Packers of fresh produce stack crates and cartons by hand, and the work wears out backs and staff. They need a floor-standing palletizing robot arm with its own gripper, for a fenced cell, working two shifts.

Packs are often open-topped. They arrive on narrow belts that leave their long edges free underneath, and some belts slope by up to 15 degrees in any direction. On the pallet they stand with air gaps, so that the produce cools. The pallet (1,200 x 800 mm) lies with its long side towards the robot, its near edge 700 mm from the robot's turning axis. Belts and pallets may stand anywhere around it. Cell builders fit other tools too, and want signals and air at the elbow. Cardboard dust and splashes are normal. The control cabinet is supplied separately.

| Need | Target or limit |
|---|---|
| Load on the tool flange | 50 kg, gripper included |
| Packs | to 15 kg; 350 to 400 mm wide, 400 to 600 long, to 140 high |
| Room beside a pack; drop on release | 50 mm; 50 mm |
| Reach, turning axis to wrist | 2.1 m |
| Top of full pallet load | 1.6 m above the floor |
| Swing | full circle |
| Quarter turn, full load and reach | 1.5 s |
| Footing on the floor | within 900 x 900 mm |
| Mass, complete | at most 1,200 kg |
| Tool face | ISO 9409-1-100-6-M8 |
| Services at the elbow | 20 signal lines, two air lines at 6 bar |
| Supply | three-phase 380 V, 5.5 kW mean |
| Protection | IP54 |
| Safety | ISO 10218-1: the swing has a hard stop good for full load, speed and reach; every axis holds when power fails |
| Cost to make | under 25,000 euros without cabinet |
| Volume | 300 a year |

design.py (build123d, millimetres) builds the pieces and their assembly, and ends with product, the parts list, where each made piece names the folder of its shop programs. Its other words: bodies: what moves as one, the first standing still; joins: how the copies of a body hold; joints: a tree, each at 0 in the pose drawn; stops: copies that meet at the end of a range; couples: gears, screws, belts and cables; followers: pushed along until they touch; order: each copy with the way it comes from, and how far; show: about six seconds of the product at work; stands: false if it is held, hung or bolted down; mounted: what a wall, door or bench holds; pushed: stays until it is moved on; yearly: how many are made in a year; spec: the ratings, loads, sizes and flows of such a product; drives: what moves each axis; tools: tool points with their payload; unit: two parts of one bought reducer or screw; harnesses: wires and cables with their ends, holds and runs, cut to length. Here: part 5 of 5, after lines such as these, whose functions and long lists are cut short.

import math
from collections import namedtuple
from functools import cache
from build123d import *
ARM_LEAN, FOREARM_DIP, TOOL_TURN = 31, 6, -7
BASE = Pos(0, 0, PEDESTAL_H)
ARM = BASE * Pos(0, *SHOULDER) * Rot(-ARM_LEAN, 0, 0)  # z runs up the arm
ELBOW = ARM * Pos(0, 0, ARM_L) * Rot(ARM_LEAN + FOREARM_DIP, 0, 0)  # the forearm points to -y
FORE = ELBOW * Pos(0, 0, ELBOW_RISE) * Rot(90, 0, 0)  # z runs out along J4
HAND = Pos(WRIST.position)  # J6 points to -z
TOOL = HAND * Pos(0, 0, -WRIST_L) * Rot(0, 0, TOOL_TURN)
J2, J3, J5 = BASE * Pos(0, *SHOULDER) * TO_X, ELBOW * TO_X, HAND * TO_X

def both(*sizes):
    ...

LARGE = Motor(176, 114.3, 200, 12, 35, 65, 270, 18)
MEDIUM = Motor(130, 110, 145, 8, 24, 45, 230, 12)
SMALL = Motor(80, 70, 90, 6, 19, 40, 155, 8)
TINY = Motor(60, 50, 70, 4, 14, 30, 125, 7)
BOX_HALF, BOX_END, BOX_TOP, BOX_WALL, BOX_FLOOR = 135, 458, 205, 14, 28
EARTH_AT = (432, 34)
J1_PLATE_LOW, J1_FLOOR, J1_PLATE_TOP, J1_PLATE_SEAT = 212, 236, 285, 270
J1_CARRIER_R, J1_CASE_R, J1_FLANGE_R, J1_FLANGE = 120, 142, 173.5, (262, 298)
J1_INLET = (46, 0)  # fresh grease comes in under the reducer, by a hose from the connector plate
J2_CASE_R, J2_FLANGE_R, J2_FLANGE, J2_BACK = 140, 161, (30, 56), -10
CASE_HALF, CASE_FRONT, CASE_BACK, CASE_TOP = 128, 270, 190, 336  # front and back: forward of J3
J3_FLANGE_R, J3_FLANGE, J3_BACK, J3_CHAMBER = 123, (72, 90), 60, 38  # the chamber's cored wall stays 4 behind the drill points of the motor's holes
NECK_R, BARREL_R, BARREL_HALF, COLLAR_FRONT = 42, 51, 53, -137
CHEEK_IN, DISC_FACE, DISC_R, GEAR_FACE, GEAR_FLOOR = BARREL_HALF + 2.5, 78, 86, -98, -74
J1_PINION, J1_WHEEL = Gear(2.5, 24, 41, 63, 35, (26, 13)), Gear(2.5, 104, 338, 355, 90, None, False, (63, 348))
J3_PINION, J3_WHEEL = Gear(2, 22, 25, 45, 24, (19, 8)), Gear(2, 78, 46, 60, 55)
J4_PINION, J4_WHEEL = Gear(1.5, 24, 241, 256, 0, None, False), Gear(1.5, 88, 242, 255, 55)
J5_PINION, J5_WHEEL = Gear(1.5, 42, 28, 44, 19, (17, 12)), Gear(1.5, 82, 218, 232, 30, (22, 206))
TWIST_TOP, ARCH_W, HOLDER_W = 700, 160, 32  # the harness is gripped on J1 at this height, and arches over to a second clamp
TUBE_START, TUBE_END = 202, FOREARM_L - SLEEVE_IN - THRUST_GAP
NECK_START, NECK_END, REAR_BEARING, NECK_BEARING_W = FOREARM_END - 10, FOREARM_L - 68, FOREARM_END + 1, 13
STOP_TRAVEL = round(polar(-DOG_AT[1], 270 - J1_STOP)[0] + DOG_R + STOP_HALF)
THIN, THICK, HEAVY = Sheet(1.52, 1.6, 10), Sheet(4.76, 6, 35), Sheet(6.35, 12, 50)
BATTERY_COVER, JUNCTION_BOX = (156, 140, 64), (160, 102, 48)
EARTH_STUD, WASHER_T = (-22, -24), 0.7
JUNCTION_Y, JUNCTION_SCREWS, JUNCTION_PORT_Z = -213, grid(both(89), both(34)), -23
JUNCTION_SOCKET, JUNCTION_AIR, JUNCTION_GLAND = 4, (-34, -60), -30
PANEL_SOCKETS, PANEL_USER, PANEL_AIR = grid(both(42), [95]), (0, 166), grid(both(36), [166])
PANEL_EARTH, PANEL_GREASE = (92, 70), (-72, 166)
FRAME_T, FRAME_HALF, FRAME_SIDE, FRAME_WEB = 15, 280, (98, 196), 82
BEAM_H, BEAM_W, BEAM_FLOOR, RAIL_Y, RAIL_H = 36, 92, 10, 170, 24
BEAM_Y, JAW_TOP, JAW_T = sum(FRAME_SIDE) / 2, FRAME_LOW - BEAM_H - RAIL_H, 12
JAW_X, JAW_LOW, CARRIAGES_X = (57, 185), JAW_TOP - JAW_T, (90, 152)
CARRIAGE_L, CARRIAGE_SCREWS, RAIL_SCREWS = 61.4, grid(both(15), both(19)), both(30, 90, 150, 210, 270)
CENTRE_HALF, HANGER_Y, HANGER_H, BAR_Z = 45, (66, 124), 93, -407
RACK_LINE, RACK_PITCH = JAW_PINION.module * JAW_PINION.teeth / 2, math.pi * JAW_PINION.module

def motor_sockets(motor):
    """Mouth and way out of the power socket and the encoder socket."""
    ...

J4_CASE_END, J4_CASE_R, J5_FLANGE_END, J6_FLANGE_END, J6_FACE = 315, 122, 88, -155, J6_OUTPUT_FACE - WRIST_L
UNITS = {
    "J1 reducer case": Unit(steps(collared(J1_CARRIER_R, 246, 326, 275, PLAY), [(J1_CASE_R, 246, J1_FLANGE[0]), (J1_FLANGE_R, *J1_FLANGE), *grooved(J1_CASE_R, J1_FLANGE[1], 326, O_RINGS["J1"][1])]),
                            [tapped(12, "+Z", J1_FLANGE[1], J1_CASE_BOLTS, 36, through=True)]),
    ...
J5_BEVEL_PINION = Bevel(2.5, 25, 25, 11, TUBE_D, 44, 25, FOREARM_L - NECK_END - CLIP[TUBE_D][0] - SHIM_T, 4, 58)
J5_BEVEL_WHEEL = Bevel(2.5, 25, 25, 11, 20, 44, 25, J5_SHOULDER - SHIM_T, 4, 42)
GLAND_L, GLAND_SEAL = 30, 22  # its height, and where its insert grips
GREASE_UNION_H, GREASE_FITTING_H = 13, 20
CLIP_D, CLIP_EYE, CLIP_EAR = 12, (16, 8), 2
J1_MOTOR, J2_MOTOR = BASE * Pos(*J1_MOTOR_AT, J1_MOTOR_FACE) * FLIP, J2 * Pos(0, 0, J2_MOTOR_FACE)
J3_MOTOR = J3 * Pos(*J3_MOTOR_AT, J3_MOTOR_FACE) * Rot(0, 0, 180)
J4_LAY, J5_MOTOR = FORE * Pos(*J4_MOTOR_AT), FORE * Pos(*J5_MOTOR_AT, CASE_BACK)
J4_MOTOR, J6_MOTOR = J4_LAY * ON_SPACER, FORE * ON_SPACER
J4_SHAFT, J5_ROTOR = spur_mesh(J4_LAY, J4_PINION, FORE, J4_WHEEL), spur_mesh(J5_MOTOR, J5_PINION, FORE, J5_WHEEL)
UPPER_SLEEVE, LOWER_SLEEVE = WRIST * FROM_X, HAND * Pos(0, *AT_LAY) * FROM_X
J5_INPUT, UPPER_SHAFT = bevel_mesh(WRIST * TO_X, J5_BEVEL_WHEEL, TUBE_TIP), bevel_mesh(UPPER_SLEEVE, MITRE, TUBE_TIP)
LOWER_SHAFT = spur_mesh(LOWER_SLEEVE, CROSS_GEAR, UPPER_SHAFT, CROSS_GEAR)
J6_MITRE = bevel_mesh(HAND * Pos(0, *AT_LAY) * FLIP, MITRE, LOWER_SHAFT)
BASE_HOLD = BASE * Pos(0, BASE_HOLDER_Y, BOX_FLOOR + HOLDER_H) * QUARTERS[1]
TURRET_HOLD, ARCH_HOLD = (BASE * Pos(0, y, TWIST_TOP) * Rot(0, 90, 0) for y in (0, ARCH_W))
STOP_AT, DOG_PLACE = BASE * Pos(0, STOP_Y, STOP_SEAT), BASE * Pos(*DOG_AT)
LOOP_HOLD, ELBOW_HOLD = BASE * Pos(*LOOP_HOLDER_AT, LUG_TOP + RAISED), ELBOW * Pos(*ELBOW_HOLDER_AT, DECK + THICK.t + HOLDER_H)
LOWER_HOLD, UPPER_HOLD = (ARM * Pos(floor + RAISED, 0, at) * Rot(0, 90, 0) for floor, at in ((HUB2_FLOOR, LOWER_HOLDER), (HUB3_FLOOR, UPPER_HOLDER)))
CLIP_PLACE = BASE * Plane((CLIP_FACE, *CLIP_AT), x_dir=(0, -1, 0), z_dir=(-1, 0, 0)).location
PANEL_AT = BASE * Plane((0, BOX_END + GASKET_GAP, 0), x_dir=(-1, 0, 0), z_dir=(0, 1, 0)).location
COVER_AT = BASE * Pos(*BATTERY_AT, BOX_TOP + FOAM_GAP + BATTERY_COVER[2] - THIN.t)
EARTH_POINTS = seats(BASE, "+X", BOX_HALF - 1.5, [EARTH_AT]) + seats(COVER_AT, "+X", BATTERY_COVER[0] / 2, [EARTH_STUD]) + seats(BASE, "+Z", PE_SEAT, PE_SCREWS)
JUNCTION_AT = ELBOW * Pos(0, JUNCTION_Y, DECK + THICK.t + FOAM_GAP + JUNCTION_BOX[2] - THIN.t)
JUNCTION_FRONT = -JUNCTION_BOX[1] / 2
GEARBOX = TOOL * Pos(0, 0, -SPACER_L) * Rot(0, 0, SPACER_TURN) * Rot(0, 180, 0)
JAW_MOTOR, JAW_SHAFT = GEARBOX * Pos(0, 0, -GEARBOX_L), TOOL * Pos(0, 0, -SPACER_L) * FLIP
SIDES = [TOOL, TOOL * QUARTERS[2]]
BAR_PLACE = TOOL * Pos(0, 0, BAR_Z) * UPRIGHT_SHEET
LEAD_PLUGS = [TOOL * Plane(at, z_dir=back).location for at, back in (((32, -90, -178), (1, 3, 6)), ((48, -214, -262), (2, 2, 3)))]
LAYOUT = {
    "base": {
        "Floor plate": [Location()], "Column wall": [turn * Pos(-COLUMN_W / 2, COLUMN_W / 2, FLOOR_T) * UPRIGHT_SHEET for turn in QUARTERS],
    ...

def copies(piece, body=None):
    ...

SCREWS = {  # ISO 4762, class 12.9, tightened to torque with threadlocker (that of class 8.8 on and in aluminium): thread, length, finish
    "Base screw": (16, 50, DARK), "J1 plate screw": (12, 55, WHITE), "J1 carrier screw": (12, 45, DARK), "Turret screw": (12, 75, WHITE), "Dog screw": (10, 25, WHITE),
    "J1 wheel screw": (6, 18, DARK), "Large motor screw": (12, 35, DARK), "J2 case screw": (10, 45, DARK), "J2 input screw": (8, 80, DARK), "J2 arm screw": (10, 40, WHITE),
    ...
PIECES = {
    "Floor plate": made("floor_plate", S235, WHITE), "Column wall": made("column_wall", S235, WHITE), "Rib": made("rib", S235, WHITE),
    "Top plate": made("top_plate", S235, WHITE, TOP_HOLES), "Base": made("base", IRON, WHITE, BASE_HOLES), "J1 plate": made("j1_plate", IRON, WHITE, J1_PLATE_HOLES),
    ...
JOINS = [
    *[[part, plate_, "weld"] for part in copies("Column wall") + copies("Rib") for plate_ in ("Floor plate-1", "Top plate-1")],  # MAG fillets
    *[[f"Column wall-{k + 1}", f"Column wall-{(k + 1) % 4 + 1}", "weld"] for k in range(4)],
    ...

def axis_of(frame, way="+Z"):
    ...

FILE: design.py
def put(names, frame=None, travel=40, way="+Z"):
    """Copies, or all copies of a piece, that come in along an axis of that frame."""
    step = {"put": [copy for name in names.split(", ") for copy in copies(name) or [name]]}
    return {**step, "from": axis_of(frame, way), "travel": travel} if frame else step


def drive_in(piece, body=None, pick=slice(None)):
    """One step for each direction in which these screws, nuts or plugs go in."""
    every = dict(zip(copies(piece), (place for pieces in LAYOUT.values() for place in pieces.get(piece, []))))
    steps_ = {}
    for name in copies(piece, body)[pick]:
        way = axis_of(every[name])
        steps_.setdefault(tuple(round(v, 3) for v in way), {"put": [], "from": way, "travel": SCREWS.get(piece, (0, 20))[1] + 4})["put"].append(name)
    return list(steps_.values())


def singly(piece):
    return [{**step, "put": [name]} for step in drive_in(piece) for name in step["put"]]


def lead_in(names, frame, *moves):
    """Copies that come in round a corner: the moves lead from their place outward."""
    return {**put(names), "path": [(frame * Pos(*move)).position - frame.position for move in moves]}


def group(name, *steps_):
    return {"group": name, "steps": list(steps_)}


def reducer_parts(axis):
    return ", ".join(part for part in UNITS if part.startswith(axis))


def motor_group(axis, case, rotor, frame):
    return group(f"{axis} motor", put(f"{case}, {rotor}"), put(f"{axis} pinion", frame, 60), *drive_in("Set screw", f"{axis} rotor"))


def coupled_motor_steps(axis, n, hub):
    return [group(f"{axis} motor", put(f"Wrist motor-{n}, Wrist rotor-{n}"), put(hub, FORE), *drive_in("Hub screw", f"{axis} rotor", slice(1, 2))),
            put(f"@{axis} motor", FORE, 70, "-Z"), *drive_in(f"{axis} motor screw")]


def sleeve_group(n, frame):
    inner, outer = (f"Cross bearing inner-{k}, Cross bearing outer-{k}" for k in (2 * n - 1, 2 * n))
    return group(f"sleeve {n}", put(f"Bearing sleeve-{n}"), put(outer, frame, 40, "-Z"), put(f"Cross shaft-{n}", frame, 70, "-Z"),  # the sleeve's flange lies on the anvil
                 put(f"Cross spacer-{n}", frame, 60, "-Z"), put(inner, frame, 40, "-Z"), put(f"Mitre shim-{2 * n}", frame, 30, "-Z"),
                 put(f"Small key-{2 * n + 2}", frame, 8, "+X"), put(f"Mitre gear-{n + 1}", frame, 30, "-Z"),
                 put(f"Mitre screw-{n + 1}", frame, 20, "-X"), put(f"Mitre shim-{2 * n + 1}", frame),
                 lead_in(f"Small key-{2 * n + 3}", frame, (3, 0, 0), (0, 0, 30)))


def holder_group(n, carrier, clamps, frame, count=1):
    return group(f"holder {n}", put(carrier), put(clamps, frame), *drive_in("Holder screw", pick=slice(2 * n, 2 * (n + count))),
                 *drive_in("Holder nut", pick=slice(2 * n - 2, 2 * (n + count) - 2)))


def ports(body):
    return [step for piece in ("User socket", "User screw", "Socket nut", "Air union", "Union nut") for step in drive_in(piece, body)]


def jaw_steps(n, body):
    side, first = SIDES[n - 1], 4 * n - 3
    fingers = [group(f"finger {k}", put(f"Finger-{k}"), put(f"Finger gusset-{k}", side, 90, "-X")) for k in (2 * n - 1, 2 * n)]
    return [*[put(f"Carriage-{k}, Carriage-{k + 1}", side, 240, "+X") for k in (first, first + 2)],
            group(body, put(f"Jaw plate-{n}"), *drive_in("Rack dowel", body), put(f"Rack riser-{n}", side, 60), put(f"Rack-{n}", side), *drive_in("Rack screw", body)),
            lead_in(f"@{body}", side, (0, 0, -22), (420, 0, 0)), *drive_in("Carriage screw", body),
            *fingers, *[put(f"@{finger['group']}", side, 30, "-Z") for finger in fingers], *drive_in("Finger screw", body)]


ORDER = [
    put("Floor plate"), *[put(wall, BASE) for wall in copies("Column wall")], put("Rib", BASE), put("Top plate", BASE),
    group("base", put("Base"), put("Bottom gasket", BASE, 20, "-Z"), put("Bottom cover", BASE, 20, "-Z"), *drive_in("Bottom screw"), *drive_in("Stop dowel")),
    *drive_in("Base dowel"), put("@base", BASE), *drive_in("Base screw"), *drive_in("Eye bolt"),
    group("stop", put("Stop guide"), *drive_in("Stop buffer")), put("Stop pin", BASE), put("@stop", BASE, 70), *drive_in("Stop screw"),
    put("Cable holder-1", BASE, 250, "+Y"), *drive_in("Holder screw", "base"),
    group("J1 unit", put(reducer_parts("J1")), put("J1 O-ring", BASE), put("J1 wheel", BASE), *drive_in("J1 wheel screw"),
          put("J1 carrier ring", BASE, 10, "-Z"), put("J1 plate", BASE, 60, "-Z"),
          *drive_in("J1 carrier screw"), put("Cable tube", BASE, 180, "-Z"), put("Tube liner-1", BASE, 30, "-Z"), put("Tube liner-2", BASE, 30),
          *drive_in("Grease fitting"), put("J1 zero plate", BASE, 10, "+X"), *drive_in("Zero screw", "base")),
    put("@J1 unit", BASE, 60), *drive_in("J1 plate screw"),
    group("turret", put("Turret"), put("Riser foot", BASE, 130, "-Z"), put("Tube seal", BASE, 100, "-Z"), put("J2 seal", J2, 100),
          put("Stop dog", BASE, 20, "-Z"), *drive_in("Dog screw"), *drive_in("Grease plug", "turret")),
    put("@turret", BASE, 110), *drive_in("Turret screw"), put("Riser tube", BASE, 380), put("Riser plug", BASE),
    holder_group(1, "Cable arm", "Cable holder-2, Cable holder-3", J2, 2), put("@holder 1", BASE, 150), *drive_in("Cable arm screw"),
    holder_group(3, "Loop bracket", "Conduit holder-1", BASE), put("@holder 3", BASE), *drive_in("Bracket screw", "turret"),
    *drive_in("Cable clip"), *drive_in("Clip screw"),
    group("J2 unit", put(reducer_parts("J2")), put("J2 O-ring", J2, 60, "-Z"), put("Hub dowel-1", J2)), put("@J2 unit", J2, 120), *drive_in("J2 case screw"),
    put("Large motor-2, Large rotor-2", J2, 80, "-Z"), *drive_in("Large motor screw", pick=slice(4, 8)), *drive_in("J2 input screw"),
    motor_group("J1", "Large motor-1", "Large rotor-1", J1_MOTOR), *drive_in("J1 motor ring"), put("@J1 motor", BASE, 80), *drive_in("Large motor screw", pick=slice(4)),
    put("J2 carrier ring", J2), put("Upper arm", J2, 60), *drive_in("J2 arm screw"), *drive_in("J2 arm big screw"), *drive_in("Blanking screw"),
    group("J3 unit", put(reducer_parts("J3")), put("Hub dowel-2", J3), put("J3 O-ring", J3, 40, "-Z"), put("J3 wheel", J3, 30, "-Z"), put("Wheel circlip-1", J3, 10, "-Z"),
          put("Elbow housing", J3, 140, "-Z"), *drive_in("J3 case screw"), *drive_in("Grease plug", "elbow")),
    put("J3 carrier ring", J3, 70, "-Z"), put("@J3 unit", J3, 70, "-Z"), *drive_in("J3 arm screw"),
    motor_group("J3", "J3 motor", "J3 rotor", J3), *drive_in("J3 motor ring"), put("@J3 motor", J3, 60, "-Z"), *drive_in("J3 motor screw"),
    holder_group(4, "Holder bracket-1", "Conduit holder-2", J2), holder_group(5, "Holder bracket-2", "Conduit holder-3", J2),
    lead_in("@holder 4", ARM, (80, 0, 0), (60, 0, -40)), put("@holder 5", J2, 140), *drive_in("Bracket screw", "upper arm"),
    group("rod", put("Drive rod"), put("Thrust washer-2", FORE), put("Mitre shim-1", FORE), put("Small key-3", FORE, 10, "+X"), put("Mitre gear-1", FORE), *drive_in("Mitre screw", "J6 rotor")),
    group("J5 unit", put(reducer_parts("J5")), put("J5 O-ring", J5, 60, "-Z"), put("Wheel shim", J5, 30, "-Z"), put("Wheel key", J5_INPUT, 10, "+X"),
          put("Bevel wheel", J5, 30, "-Z"), *drive_in("Hub screw", "J5 input")),
    group("J6 unit", put(reducer_parts("J6")), put("J6 O-ring", HAND, 50), put("Mitre shim-6", HAND), put("Small key-8", J6_MITRE, 10, "+X"),
          put("Mitre gear-4", HAND, 30), *drive_in("Mitre screw", "J6 input"), *drive_in("Flange dowel")),
    sleeve_group(1, UPPER_SHAFT), sleeve_group(2, LOWER_SHAFT),
    group("adapter", put("Forearm adapter"), put("Root seal", FORE, 20, "-Z"), *drive_in("Forearm dowel", pick=slice(2, 4))),
    group("J4 unit", put(reducer_parts("J4")), put("J4 O-ring", FORE, 40, "-Z"), put("Root bearing", FORE, 20, "-Z"), put("J4 wheel", FORE, 30, "-Z"), put("Wheel circlip-2", FORE, 10, "-Z"),
          *drive_in("Forearm dowel", pick=slice(2)), put("J4 carrier ring", FORE), put("@adapter", FORE), *drive_in("Adapter screw")),

    group("forearm", put("Drive tube"), put("Steady bearing-1", FORE, 160, "-Z"), put("Steady bearing-2", FORE, 160), put("Needle bearing-1", FORE, 20, "-Z"), put("Needle bearing-2", FORE),
          put("Tube circlip-3", FORE, 130), put("Neck bearing inner-2, Neck bearing outer-2", FORE, 130), put("Neck sleeve", FORE, 140),
          put("Neck bearing inner-1, Neck bearing outer-1", FORE, 50), put("Tube circlip-4", FORE), put("Neck seal", FORE, 670, "-Z"),
          put("Pinion shim", FORE), put("Tube key-2", FORE, 10, "+X"), put("Bevel pinion", FORE, 50), *drive_in("Hub screw", "J5 tube"), put("@rod", FORE, 850),
          put("Neck ring", FORE, 160), put("Wrist body", FORE, 180), *drive_in("Neck screw"), *drive_in("Grease plug", "forearm"), *drive_in("Forearm dowel", pick=slice(4, 6)),
          put("Forearm", FORE, 700, "-Z"), put("Wrist screw", FORE, 240),
          *drive_in("J5 carrier ring"), *drive_in("Sleeve ring"), put("Wrist fork", HAND, 160, "-Z"),
          put("@J5 unit", J5, 90), *drive_in("J5 carrier screw"), *drive_in("J5 case screw"), put("Round cover ring", J5), put("Round cover", J5), *drive_in("Round cover screw"),
          put("@J6 unit", HAND, 60, "-Z"), *drive_in("J6 case screw"),
          put("@sleeve 1", UPPER_SLEEVE, 100), put("@sleeve 2", LOWER_SLEEVE, 100), *drive_in("Sleeve screw"), put("Fork bearing inner, Fork bearing outer", UPPER_SLEEVE, 50),
          put("Cross gear-1", UPPER_SLEEVE), put("Cross gear-2", LOWER_SLEEVE), put("Cross circlip", UPPER_SLEEVE, 15),
          put("Gear gasket", UPPER_SLEEVE), put("Gear cover", UPPER_SLEEVE), *drive_in("Gear cover screw"), *drive_in("Grease plug", "fork"),
          put("@J4 unit", FORE, 210, "-Z"), *singly("Forearm washer"), *singly("Forearm screw"), put("Tube circlip-2", FORE, 70, "-Z"),
          put("Tube key-1", FORE, 10, "+X"), put("J5 wheel", FORE, 70, "-Z"), put("Tube circlip-1", FORE, 40, "-Z"), put("Thrust washer-1", FORE, 40, "-Z"),
          put("Small key-2", FORE, 10, "+X"), put("Coupling-2", FORE, 30, "-Z"), *drive_in("Hub screw", "J6 rotor", slice(1)), put("Coupling spider-2", FORE, 30, "-Z")),
    put("@forearm", FORE, 130), *singly("J4 case screw"), put("J4 zero plate", FORE, 10, "+X"), *drive_in("Zero screw", pick=slice(2, 6)),
    group("J4 drive", put("J4 pinion"), put("Pinion bearing inner-2, Pinion bearing outer-2", FORE, 70, "-Z"), put("Pinion sleeve", FORE, 70, "-Z"),
          put("Pinion bearing inner-1, Pinion bearing outer-1", FORE, 45, "-Z"), put("Pinion circlip", FORE, 35, "-Z"), lead_in("Small key-1", J4_SHAFT, (3, 0, 0), (0, 0, -30)),
          put("Coupling-1", FORE, 30, "-Z"), *drive_in("Hub screw", "J4 rotor", slice(1)), put("Coupling spider-1", FORE, 30, "-Z"),
          put("Motor spacer-1", FORE, 45, "-Z"), *drive_in("Pinion sleeve screw")),
    put("Wrist motor ring-2, Wrist motor ring-4, Wrist motor ring-5", FORE, 40, "-Z"), put("Motor spacer-2", FORE, 40, "-Z"), put("@J4 drive", FORE, 80, "-Z"),
    put("Wrist motor ring-1, Wrist motor ring-3", FORE, 20, "-Z"),
    motor_group("J5", "Wrist motor-2", "Wrist rotor-2", FORE), put("@J5 motor", FORE, 60, "-Z"), *drive_in("Wrist motor screw"),
    *coupled_motor_steps("J4", 1, "Motor hub-1"), *coupled_motor_steps("J6", 3, "Motor hub-2"),
    holder_group(6, "Deck plate", "Conduit holder-4", ELBOW), put("@holder 6", ELBOW), put("Junction gasket", ELBOW), put("Battery gasket", BASE, 20), put("Panel gasket", PANEL_AT),
    *drive_in("Deck screw"), put("Earth washer-3, Earth washer-4", BASE, 200), put("Earth screw-3, Earth screw-4", BASE, 200),
    *drive_in("Standoff"), put("Battery board", BASE), *drive_in("Board screw"),
    group("panel", put("Connector plate"), *drive_in("Heavy socket"), *drive_in("Socket screw"), *ports("base"),
          *drive_in("Grease union"), *drive_in("Grease nut"), *drive_in("Grease plug", "base"), put("Earth washer-5", PANEL_AT, 30, "-Z"), *drive_in("Earth stud"), put("Earth nut-2", PANEL_AT)),
    put("@panel", PANEL_AT), *drive_in("Panel screw"),
    group("junction box", put("Junction box"), *ports("elbow"), *drive_in("Cable gland"), *drive_in("Gland nut")), put("@junction box", ELBOW), *drive_in("Junction screw"),
    group("battery cover", put("Battery cover"), put("Earth washer-2", BASE, 10, "+X"), *drive_in("Earth screw", pick=slice(1, 2)), *drive_in("Earth nut", pick=slice(1))),
    lead_in("@battery cover", BASE, (0, 0, 45), (0, 250, 0)), *drive_in("Battery cover screw"), put("Earth washer-1", BASE, 10, "+X"), *drive_in("Earth screw", pick=slice(1)),
    put("Tool flange", TOOL, 20, "-Z"), *drive_in("Flange screw"), put("Tool dowel", TOOL, 20, "-Z"),
    group("spacer", put("Spacer tube"), put("Spacer cap", TOOL), *drive_in("Cap screw")), put("@spacer", TOOL, 30, "-Z"), *drive_in("Tool screw"),
    group("gripper", put(reducer_parts("Gearbox")), put("Jaw motor, Jaw rotor, Lead plug, Encoder plug", TOOL), *drive_in("Jaw motor screw"), *drive_in("Hub screw", "jaw rotor"),
          put("Gripper frame", TOOL, 70, "-Z"), *drive_in("Gearbox screw"), *drive_in("Frame dowel"),
          put("Jaw pinion", TOOL, 50, "-Z"), put("End washer", TOOL, 10, "-Z"), *drive_in("Jaw pinion screw"), put("Rail beam", TOOL, 20, "-Z"), *drive_in("Beam screw"),
          put("Guide rail", TOOL, 20, "-Z"), *drive_in("Rail screw"), *jaw_steps(1, "right jaw"), *jaw_steps(2, "left jaw"), *drive_in("End plate"), *drive_in("End screw"),
          group("hold-down", put("Hold-down bar"), put("Bar ring-1", BAR_PLACE, 30, "-Z"), put("Bar ring-2", BAR_PLACE, 30), *drive_in("Hanger"), *drive_in("Bar screw"),
                put("Centre plate", TOOL), *drive_in("Hanger screw")),
          put("Post", TOOL, 90, "-Z"), put("@hold-down", TOOL, 60, "-Z"), *drive_in("Post screw")),
    put("@gripper", TOOL, 230, "-Z"), put("Frame screw", TOOL, 220, "-Z"),
]

# ---------------------------------------------------------------- Wiring
# The cabinet (3 x 380 V, 10.8 A) holds the drives, the 24 V and 5 V supplies and the two-channel stop circuit, which cuts the drives' torque and drops the brakes.
#   Drives 1 to 6, 400 V: 10, 16, 9, 3, 3 and 3 A to the motors, through Heavy socket-1, each with its earth
#   Protective earth, 4 mm2: from that socket's leading earth contact to a screw of its own in the base. The connector plate and the battery cover each have
#     a strap to the base, and the pedestal is bolted to its bare feet
#   Brake relays, 24 V, 3.8 A in all: two wires a motor in the same socket
#   Encoder inputs, 5 V, 0.1 A each, RS-485: two screened pairs a motor through Heavy socket-2
#   Battery board, 4.5 V, under 1 mA: two wires to each encoder
#   User lines, 24 V, 0.5 A each, screened, and two air hoses, 6 bar: from the connector plate to the junction box
#   Drive 7, 230 V, 2.8 A: the gripper is delivered with its motor's two leads unplugged. The cell's tool cables, with the encoder's battery, are
#     dressed on site along the tapped pads of upper arm and forearm
# All that shares the sleeve with the motor wires is insulated for 600 V. The sleeved wires rise for 0.5 m along J1, inside cable tube and riser: 370 degrees of twist a metre
PHASES = {"U": "red", "V": "white", "W": "black", "PE": "green-yellow"}
SERIAL = {"VCC": "red", "COM": "black", "SD+": "blue", "SD-": "violet"}
AXIS_MOTORS = [("Large motor-1", J1_MOTOR, LARGE, 2.5, 10), ("Large motor-2", J2_MOTOR, LARGE, 4, 16), ("J3 motor-1", J3_MOTOR, MEDIUM, 1.5, 9),
               ("Wrist motor-1", J4_MOTOR, SMALL, 0.75, 3), ("Wrist motor-2", J5_MOTOR, SMALL, 0.75, 3), ("Wrist motor-3", J6_MOTOR, SMALL, 0.75, 3)]  # mm2, amps


def point(frame, *at):
    return (frame * Pos(*at)).position


def heading(frame, way):
    return (point(frame, *way) - frame.position).normalized()


def end(on, by, frame, at, out, **more):
    return {"on": on, "by": by, "at": point(frame, *at), "out": heading(frame, out), **more}


def hold(frame, at=(0, 0, 0), way=(1, 0, 0), **more):
    return {"at": point(frame, *at), "along": heading(frame, way), **more}


def covered(cover, *via):
    return {"via": list(via), "cover": cover}


def pe_end(n):
    return end(f"Earth screw-{n}", "ring M6", EARTH_POINTS[n - 1], (0, 0, WASHER_T), (0, 1, 0), row=[0, 0, 1])


def motor_ends():
    ends = {}
    for n, (copy, frame, motor, _, _) in enumerate(AXIS_MOTORS, 1):
        for name, plug, socket in zip(("power", "encoder"), ("M17 6", "M12 8") if motor is SMALL else ("M23 6", "M23 9"), motor_sockets(motor)):
            ends[f"{name} {n}"] = end(copy, plug, frame, *socket, keyed="by the length of its branch and a numbered sleeve")
    return ends


def axis_wires():
    wires = []
    for n, (_, _, _, area, amps) in enumerate(AXIS_MOTORS, 1):
        cores = [(net, f"{area} mm2 {colour} flex 600 V", amps * (net != "PE")) for net, colour in PHASES.items()]
        cores += [(net, f"0.34 mm2 {colour} flex 600 V", 1 if n < 3 else 0.45) for net, colour in (("BRAKE+", "brown"), ("BRAKE-", "blue"))]
        wires += [[f"{net}{n}", f"motors.{6 * n - 6 + pin}", f"power {n}.{pin}", size, load] for pin, (net, size, load) in enumerate(cores, 1)]
        wires += [[f"BAT{n}", f"battery.{2 * n - 1}", f"encoder {n}.6", "AWG26 orange flex 600 V", 0.001], ["GND", f"battery.{2 * n}", f"encoder {n}.7", "AWG26 grey flex 600 V", 0.001]]
    return wires


ARM_HARNESS = {
    "name": "Arm", "after": "Deck screw-4",
    "ends": {
        **{name: end("Connector plate-1", "heavy-duty 40", PANEL_AT, (*spot, THICK.t - 16), (0, 0, -1), drawn=f"Heavy socket-{n}", amps=16, keyed="coding pins")
           for n, (name, spot) in enumerate(zip(("motors", "encoders"), PANEL_SOCKETS), 1)},
        "user in": end("Connector plate-1", "M23 26", PANEL_AT, (*PANEL_USER, THICK.t - 14), (0, 0, -1), drawn="User socket-1"),
        "user out": end("Junction box-1", "M23 26", JUNCTION_AT, (JUNCTION_SOCKET, JUNCTION_FRONT + 14, JUNCTION_PORT_Z), (0, 1, 0), drawn="User socket-2", fitted_in_place=True),
        **{f"air in {n}": end(f"Air union-{n}", "fitting", PANEL_AT, (*spot, THICK.t - 20), (0, 0, -1)) for n, spot in enumerate(PANEL_AIR, 1)},
        **{f"air out {n}": end(f"Air union-{n + 2}", "fitting", JUNCTION_AT, (x, JUNCTION_FRONT + 20, JUNCTION_PORT_Z), (0, 1, 0)) for n, x in enumerate(JUNCTION_AIR, 1)},
        "earth": pe_end(4),
        "battery": {"board": "Battery board-1", "ref": "J1"}, **motor_ends()},
    "holds": {
        "panel": hold(BASE_HOLD, (30, 0, 0)), "base": hold(BASE_HOLD, by="Cable holder-1"), "turret": hold(TURRET_HOLD, by="Cable holder-2"),
        "arch": hold(ARCH_HOLD, by="Cable holder-3"), "shoulder": hold(ARCH_HOLD, (140, 0, 0)), "roof": hold(ARCH_HOLD, (230, 0, 0)),
        "clip": hold(CLIP_PLACE, (0, *CLIP_EYE), by="Cable clip-1"),
        **{name: hold(frame, by=f"Conduit holder-{n}") for n, (name, frame) in enumerate((("loop", LOOP_HOLD), ("lower", LOWER_HOLD), ("upper", UPPER_HOLD), ("elbow", ELBOW_HOLD)), 1)},
        "deck": hold(ELBOW_HOLD, (-34, 0, 0)), "gland": hold(JUNCTION_AT, (JUNCTION_GLAND, GLAND_SEAL - JUNCTION_FRONT, JUNCTION_PORT_Z), (0, -1, 0), by="Cable gland-1"),
        "box": hold(JUNCTION_AT, (JUNCTION_GLAND, 40, JUNCTION_PORT_Z), (0, -1, 0)), "bay": hold(ELBOW, (-100, 20, 340), (-1, 4, -2))},
    "runs": [
        *[covered("sleeve", name, length, "panel") for name, length in (("motors", 275), ("encoders", 275), ("user in", 295))],  # the plate comes 100 off
        *[[name, length, "panel"] for name, length in (("air in 1", 295), ("air in 2", 295), ("earth", 170))],
        covered("sleeve", "battery", 270, point(BASE, 8, 339, 245), point(BASE, 4, 319, 205), point(BASE, 2, 325, 110), "panel"),
        covered("sleeve", "panel", 30, "base", 795, point(BASE, 0, 100, 80), point(BASE, 0, 0, 210), point(BASE, 0, 0, 370), "turret"),
        covered("sleeve", "turret", 290, point(BASE, 0, ARCH_W / 2, TWIST_TOP + 100), "arch", 140, "shoulder", 90, "roof", 190, "loop"),
        *[covered("sleeve", "shoulder", length, point(BASE, -25, 205, 520), name) for name, length in (("power 1", 190), ("encoder 1", 255))],
        covered("sleeve", "roof", 370, point(BASE, -130, 205, 420), point(BASE, -240, 170, 405), "clip"),
        *[covered("sleeve", "clip", length, name) for name, length in (("power 2", 235), ("encoder 2", 250))],
        covered("conduit 41", "loop", 880, point(BASE, 230, 141, 358), point(BASE, 250, 40, 320), point(BASE, 250, -88, 380), point(BASE, 230, -180, 500), "lower"),
        covered("conduit 41", "lower", 810, point(ARM, 215, 0, 450), "upper"),
        covered("conduit 41", "upper", 720, point(ELBOW, 250, 96, 60), point(ELBOW, 260, 195, 143), point(ELBOW, 220, 105, 251), point(ELBOW, 150, -25, 350), "elbow"),
        covered("sleeve", "elbow", 34, "deck", 185, "bay"), covered("sleeve", "deck", 90, "gland"),
        ["gland", 33, "box"], ["box", 91, "user out"], ["box", 74, "air out 1"], ["box", 81, "air out 2"],
        *[covered("sleeve", "bay", length + more, f"{name} {n}") for n, length in ((3, 150), (4, 205), (5, 95), (6, 230)) for name, more in (("power", 0), ("encoder", 25))]],
    "wires": [*axis_wires(), ["PE", "motors.PE", "earth.1", "4 mm2 green-yellow flex"]],
    "cables": [
        *[{"kind": "2x2x0.14 screened robot cable 600 V", "d": 4, "from": "encoders", "to": f"encoder {n}",
           "cores": [[f"{net}{n}", str(4 * n - 4 + pin), str(pin), colour, 0.1] for pin, (net, colour) in enumerate(SERIAL.items(), 1)]} for n in range(1, 7)],
        *[{"kind": "6x0.14 screened robot cable 600 V", "d": 5, "from": "user in", "to": "user out", "cores": [[f"USER{pin}", str(pin), str(pin), "black", 0.5] for pin in range(first, first + 6)]}
          for first in (1, 7, 13, 19)],
        *[{"kind": "PU hose 6x4", "d": 6, "from": f"air in {n}", "to": f"air out {n}"} for n in (1, 2)]],
}
EARTH_LEAD = {
    "name": "Earth lead", "after": "Earth screw-2",
    "ends": {"base": end("Earth screw-1", "ring M6", BASE, (BOX_HALF - 1.5 + WASHER_T, *EARTH_AT), (0, -1, 3), row=[1, 0, 0]),
             "cover": end("Earth screw-2", "ring M6", COVER_AT, (BATTERY_COVER[0] / 2 + WASHER_T, *EARTH_STUD), (0, 1, 0), row=[1, 0, 0])},
    "runs": [covered("sleeve", "base", 280, point(BASE, 146, 390, 150), point(BASE, 122, 370, 222), "cover")],
    "wires": [["PE", "base.1", "cover.1", "6 mm2 green-yellow flex"]],
}
PANEL_STRAP = {
    "name": "Panel strap", "after": "Earth screw-3",
    "ends": {"base": pe_end(3), "plate": end("Earth stud-1", "ring M6", PANEL_AT, (*PANEL_EARTH, -WASHER_T), (0, 1, 0), row=[0, -1, 0])},
    "runs": [["base", 240, point(BASE, -88, 375, 90), point(BASE, -92, 415, 160), "plate"]],
    "wires": [["PE", "base.1", "plate.1", "4 mm2 green-yellow flex"]],
}
GREASE_LINE = {
    "name": "J1 grease", "after": "J1 plate screw-12",
    "ends": {"inlet": end("Grease union-1", "fitting", PANEL_AT, (*PANEL_GREASE, THICK.t - 20), (0, 0, -1)),
             "reducer": end("Grease fitting-1", "fitting", BASE, (*J1_INLET, J1_PLATE_LOW - GREASE_FITTING_H), (0, 0, -1))},
    "runs": [["inlet", 580, point(BASE, 85, 250, 120), point(BASE, 70, 70, 70), "reducer"]],
    "cables": [{"kind": "PA hose 8x6", "d": 8, "from": "inlet", "to": "reducer"}],
}


def gripper_lead(name, n, plug, housing, colour, kind, d, nets, amps, outlet, *via):
    cores = [[f"{net}7", str(pin), str(pin), core, amps * (net != "PE")] for pin, (net, core) in enumerate(nets.items(), 1)]
    return {"name": name, "runs": [covered(f"{colour} sleeve", "motor", *via, "plug")], "cables": [{"kind": kind, "d": d, "from": "motor", "to": "plug", "cores": cores}],
            "ends": {"motor": end("Jaw motor-1", "lead", JAW_MOTOR * Pos(*motor_sockets(TINY)[n - 1][0]) * Pos(0, 7, 0), outlet, outlet),
                     "plug": end(plug, housing, LEAD_PLUGS[n - 1], (0, 0, 0), (0, 0, 1), drawn=plug)}}


HARNESSES = [ARM_HARNESS, EARTH_LEAD, PANEL_STRAP, GREASE_LINE,
             gripper_lead("Gripper power", 1, "Lead plug-1", "Mini-Fit 2x3", "orange", "6x0.75 cable", 8.1, {**PHASES, "BRAKE+": "brown", "BRAKE-": "blue"}, 2.8, (0, 0, 12), 120),
             gripper_lead("Gripper encoder", 2, "Encoder plug-1", "Mini-Fit 2x4", "green", "6x0.14 screened cable", 5.5, {**SERIAL, "BAT+": "orange", "BAT-": "grey"}, 0.1, (10, 0, 0), 365,
                          point(TOOL, -18, -54, -95), point(TOOL, -12, -58, -160), point(TOOL, -10, -100, -235), point(TOOL, 50, -170, -244))]

# ---------------------------------------------------------------- Motion
RATIOS = {"J1": 34.86, "J2": 192.75, "J3": 41, "J4": -32.54, "J5": 62, "J6": 59, "jaw pinion": 20}
JAW_OPEN, JAW_SHUT = FRAME_HALF - CARRIAGES_X[1] - CARRIAGE_L / 2, CENTRE_HALF - JAW_X[0]


def hinge(name, on, frame, level, moves=None, limits=None):
    joint = {"name": name, "type": "hinge", "on": on, "moves": moves or name, "at": (frame * Pos(0, 0, level)).position, "axis": axis_of(frame)}
    return {**joint, "range": limits} if limits else joint


def geared(follows, drive, ratio, follower, driver):
    return {"follows": follows, "drive": drive, "ratio": ratio, "between": [follower, driver]}


def reduced(follows, axis, output="carrier"):
    return {**geared(follows, axis, RATIOS[axis], f"{axis} reducer input-1", f"{axis} reducer {output}-1"), "unit": True}


def drive(joint, case, rotor, rated, peak, speed, **more):
    return {"joint": joint, "by": [case, rotor], "rated": rated, "peak": peak, "speed": speed, "brake": True, **more}


def level(j2, j3):
    """A pose that keeps the gripper upright."""
    return {"J2": j2, "J3": j3, "J5": -j2 - j3}


ELBOW_DOWN, WRIST_DOWN = ARM_LEAN + FOREARM_DIP, 90 - FOREARM_DIP
product = {
    "name": "Six-axis palletizing robot, 50 kg, with pedestal and servo gripper",
    "yearly": 300,
    "pieces": PIECES,
    "bodies": {body: [copy for piece in pieces for copy in copies(piece, body)] for body, pieces in LAYOUT.items()},
    "joins": JOINS,
    "joints": [
        hinge("J1", "base", BASE, J1_FLANGE[0], "turret", [-185, 185]),
        hinge("J2", "turret", J2, J2_FLANGE[1], "upper arm", [ARM_LEAN - 75, ARM_LEAN + 145]),
        hinge("J3", "upper arm", J3, J3_FLANGE[1], "elbow", [-95 - ELBOW_DOWN, 85 - ELBOW_DOWN]),  # from just past stretched to folded
        hinge("J4", "elbow", FORE, CASE_FRONT, "forearm", [-350, 350]),
        hinge("J5", "forearm", J5, DISC_FACE, "fork", [-120 - WRIST_DOWN, 120 - WRIST_DOWN]),
        hinge("J6", "fork", HAND, J6_FLANGE_END, "tool", [-360 - TOOL_TURN, 360 - TOOL_TURN]),
        *[{"name": name, "type": "slide", "on": "tool", "moves": name, "at": (side * Pos(CARRIAGES_X[0], RAIL_Y, JAW_TOP)).position, "axis": axis_of(side, "+X"),
           "range": [JAW_SHUT, JAW_OPEN]} for name, side in zip(("right jaw", "left jaw"), SIDES)],
        {"name": "stop pin", "type": "slide", "on": "base", "moves": "stop pin", "at": STOP_AT.position, "axis": [1, 0, 0], "range": both(STOP_TRAVEL)},
        hinge("J1 gear", "turret", BASE, J1_FLANGE[1]), hinge("J1 rotor", "turret", J1_MOTOR, 0), hinge("J2 rotor", "turret", J2_MOTOR, 0),
        hinge("J3 gear", "elbow", J3, J3_FLANGE[1]), hinge("J3 rotor", "elbow", J3_MOTOR, 0),
        hinge("J4 gear", "elbow", FORE, CASE_FRONT), hinge("J4 rotor", "elbow", J4_MOTOR, 0),
        hinge("J5 input", "forearm", J5, DISC_FACE), hinge("J5 tube", "forearm", FORE, REAR_BEARING), hinge("J5 rotor", "elbow", J5_MOTOR, 0),
        hinge("J6 input", "fork", J6_MITRE, 60), hinge("lower cross shaft", "fork", LOWER_SLEEVE, BARREL_HALF),
        hinge("upper cross shaft", "forearm", UPPER_SLEEVE, BARREL_HALF), hinge("J6 rotor", "forearm", FORE, TUBE_END),
        hinge("jaw pinion", "tool", GEARBOX, 0, limits=[math.degrees(travel / RACK_LINE) for travel in (JAW_SHUT, JAW_OPEN)]), hinge("jaw rotor", "tool", JAW_MOTOR, 0),
    ],
    # The wrist's trains are differentials: the J5 and J6 motors turn along with J4, and the J6 motor with J5. Each ratio is that with the other axes still
    "couples": [
        reduced("J1 gear", "J1"), geared("J1 rotor", "J1 gear", J1_WHEEL.teeth / J1_PINION.teeth, "J1 pinion-1", "J1 wheel-1"),
        reduced("J2 rotor", "J2"),
        reduced("J3 gear", "J3"), geared("J3 rotor", "J3 gear", -J3_WHEEL.teeth / J3_PINION.teeth, "J3 pinion-1", "J3 wheel-1"),
        reduced("J4 gear", "J4"), geared("J4 rotor", "J4 gear", -J4_WHEEL.teeth / J4_PINION.teeth, "J4 pinion-1", "J4 wheel-1"),
        reduced("J5 input", "J5", "case"), geared("J5 tube", "J5 input", J5_BEVEL_WHEEL.teeth / J5_BEVEL_PINION.teeth, "Bevel pinion-1", "Bevel wheel-1"),
        geared("J5 rotor", "J5 tube", -J5_WHEEL.teeth / J5_PINION.teeth, "J5 pinion-1", "J5 wheel-1"),
        reduced("J6 input", "J6"), geared("lower cross shaft", "J6 input", -1, "Mitre gear-3", "Mitre gear-4"),
        geared("upper cross shaft", "lower cross shaft", -1, "Cross gear-1", "Cross gear-2"), geared("J6 rotor", "upper cross shaft", 1, "Mitre gear-1", "Mitre gear-2"),
        geared("right jaw", "jaw pinion", math.radians(RACK_LINE), "Rack-1", "Jaw pinion-1"), geared("left jaw", "jaw pinion", math.radians(RACK_LINE), "Rack-2", "Jaw pinion-1"),
        {**geared("jaw rotor", "jaw pinion", RATIOS["jaw pinion"], "Gearbox input-1", "Gearbox output-1"), "unit": True},
    ],
    "followers": [{"joint": "stop pin", "between": ["Stop pin-1", "Stop dog-1"], "pushed": True}],
    "stops": [{"joint": "stop pin", "at": at, "between": ["Stop pin-1", buffer]} for at, buffer in zip(both(STOP_TRAVEL), copies("Stop buffer"))] +
             [{"joint": name, "at": at, "between": between} for n, name in ((1, "right jaw"), (2, "left jaw"))
              for at, between in ((JAW_OPEN, [f"Carriage-{4 * n}", f"End plate-{2 * n}"]), (JAW_SHUT, [f"Jaw plate-{n}", "Centre plate-1"]))],
    # Motor torque x overall ratio x 0.8, and no more than the reducer's rating. The J6 motor turns with J5 as well as with J4.
    # J1's drive holds its motor to 2140 rpm and J1 to the peak torque below, so that the stop's cup can take the arm and the drive's push
    "drives": [
        drive("J1", "Large motor-1", "Large rotor-1", 1960, 4900, 85), drive("J2", "Large motor-2", "Large rotor-2", 4310, 10790, 93),
        drive("J3", "J3 motor-1", "J3 rotor-1", 1700, 4250, 123), drive("J4", "Wrist motor-1", "Wrist rotor-1", 305, 915, 250),
        drive("J5", "Wrist motor-2", "Wrist rotor-2", 307, 920, 245, **{"with": "J4"}), drive("J6", "Wrist motor-3", "Wrist rotor-3", 150, 415, 330, **{"with": "J4"}),
        drive("jaw pinion", "Jaw motor-1", "Jaw rotor-1", 20, 36, 600),  # its drive limits the peak to 300 N a finger
    ],
    "tools": [{"on": "Tool flange-1", "at": TOOL.position, "payload_kg": 50}],  # on the flange: with this gripper, cartons and crates to 17 kg
    "harnesses": HARNESSES,
    "order": ORDER,
    "show": [
        {"move": {"J1": -35, **level(55, -18), "jaw pinion": 175}, "seconds": 1.4},
        {"move": {**level(72, -22)}, "seconds": 0.6},
        {"move": {"jaw pinion": 10}, "seconds": 0.5},
        {"move": {**level(40, -25)}, "seconds": 0.8},
        {"move": {"J1": 60, **level(78, -52), "J6": 90}, "seconds": 2},
        {"move": {"jaw pinion": 175}, "seconds": 0.5},
        {"move": {"J1": 25, "J2": 25, "J3": -25, "J4": 50, "J5": -30, "J6": 30}, "seconds": 1},
        {"move": {"J1": 0, **level(0, 0), "J4": 0, "J6": 0, "jaw pinion": 0}, "seconds": 0.9},
    ],
    "stands": False,
    "mounted": ["Floor plate-1"],  # on ten M20 anchors
    "spec": {"grams": 1000000, "volts": 380, "watts": 5500,
             "ip": 54,
             "flows": [{"of": "air", "bar": 6, "in": point(PANEL_AT, *spot, THICK.t + 10), "out": point(JUNCTION_AT, x, JUNCTION_FRONT - 10, JUNCTION_PORT_Z), "bore": 4}
                       for spot, x in zip(PANEL_AIR, JUNCTION_AIR)],
             "mates": [["Tool flange-1", "PCD 100"]]},
}
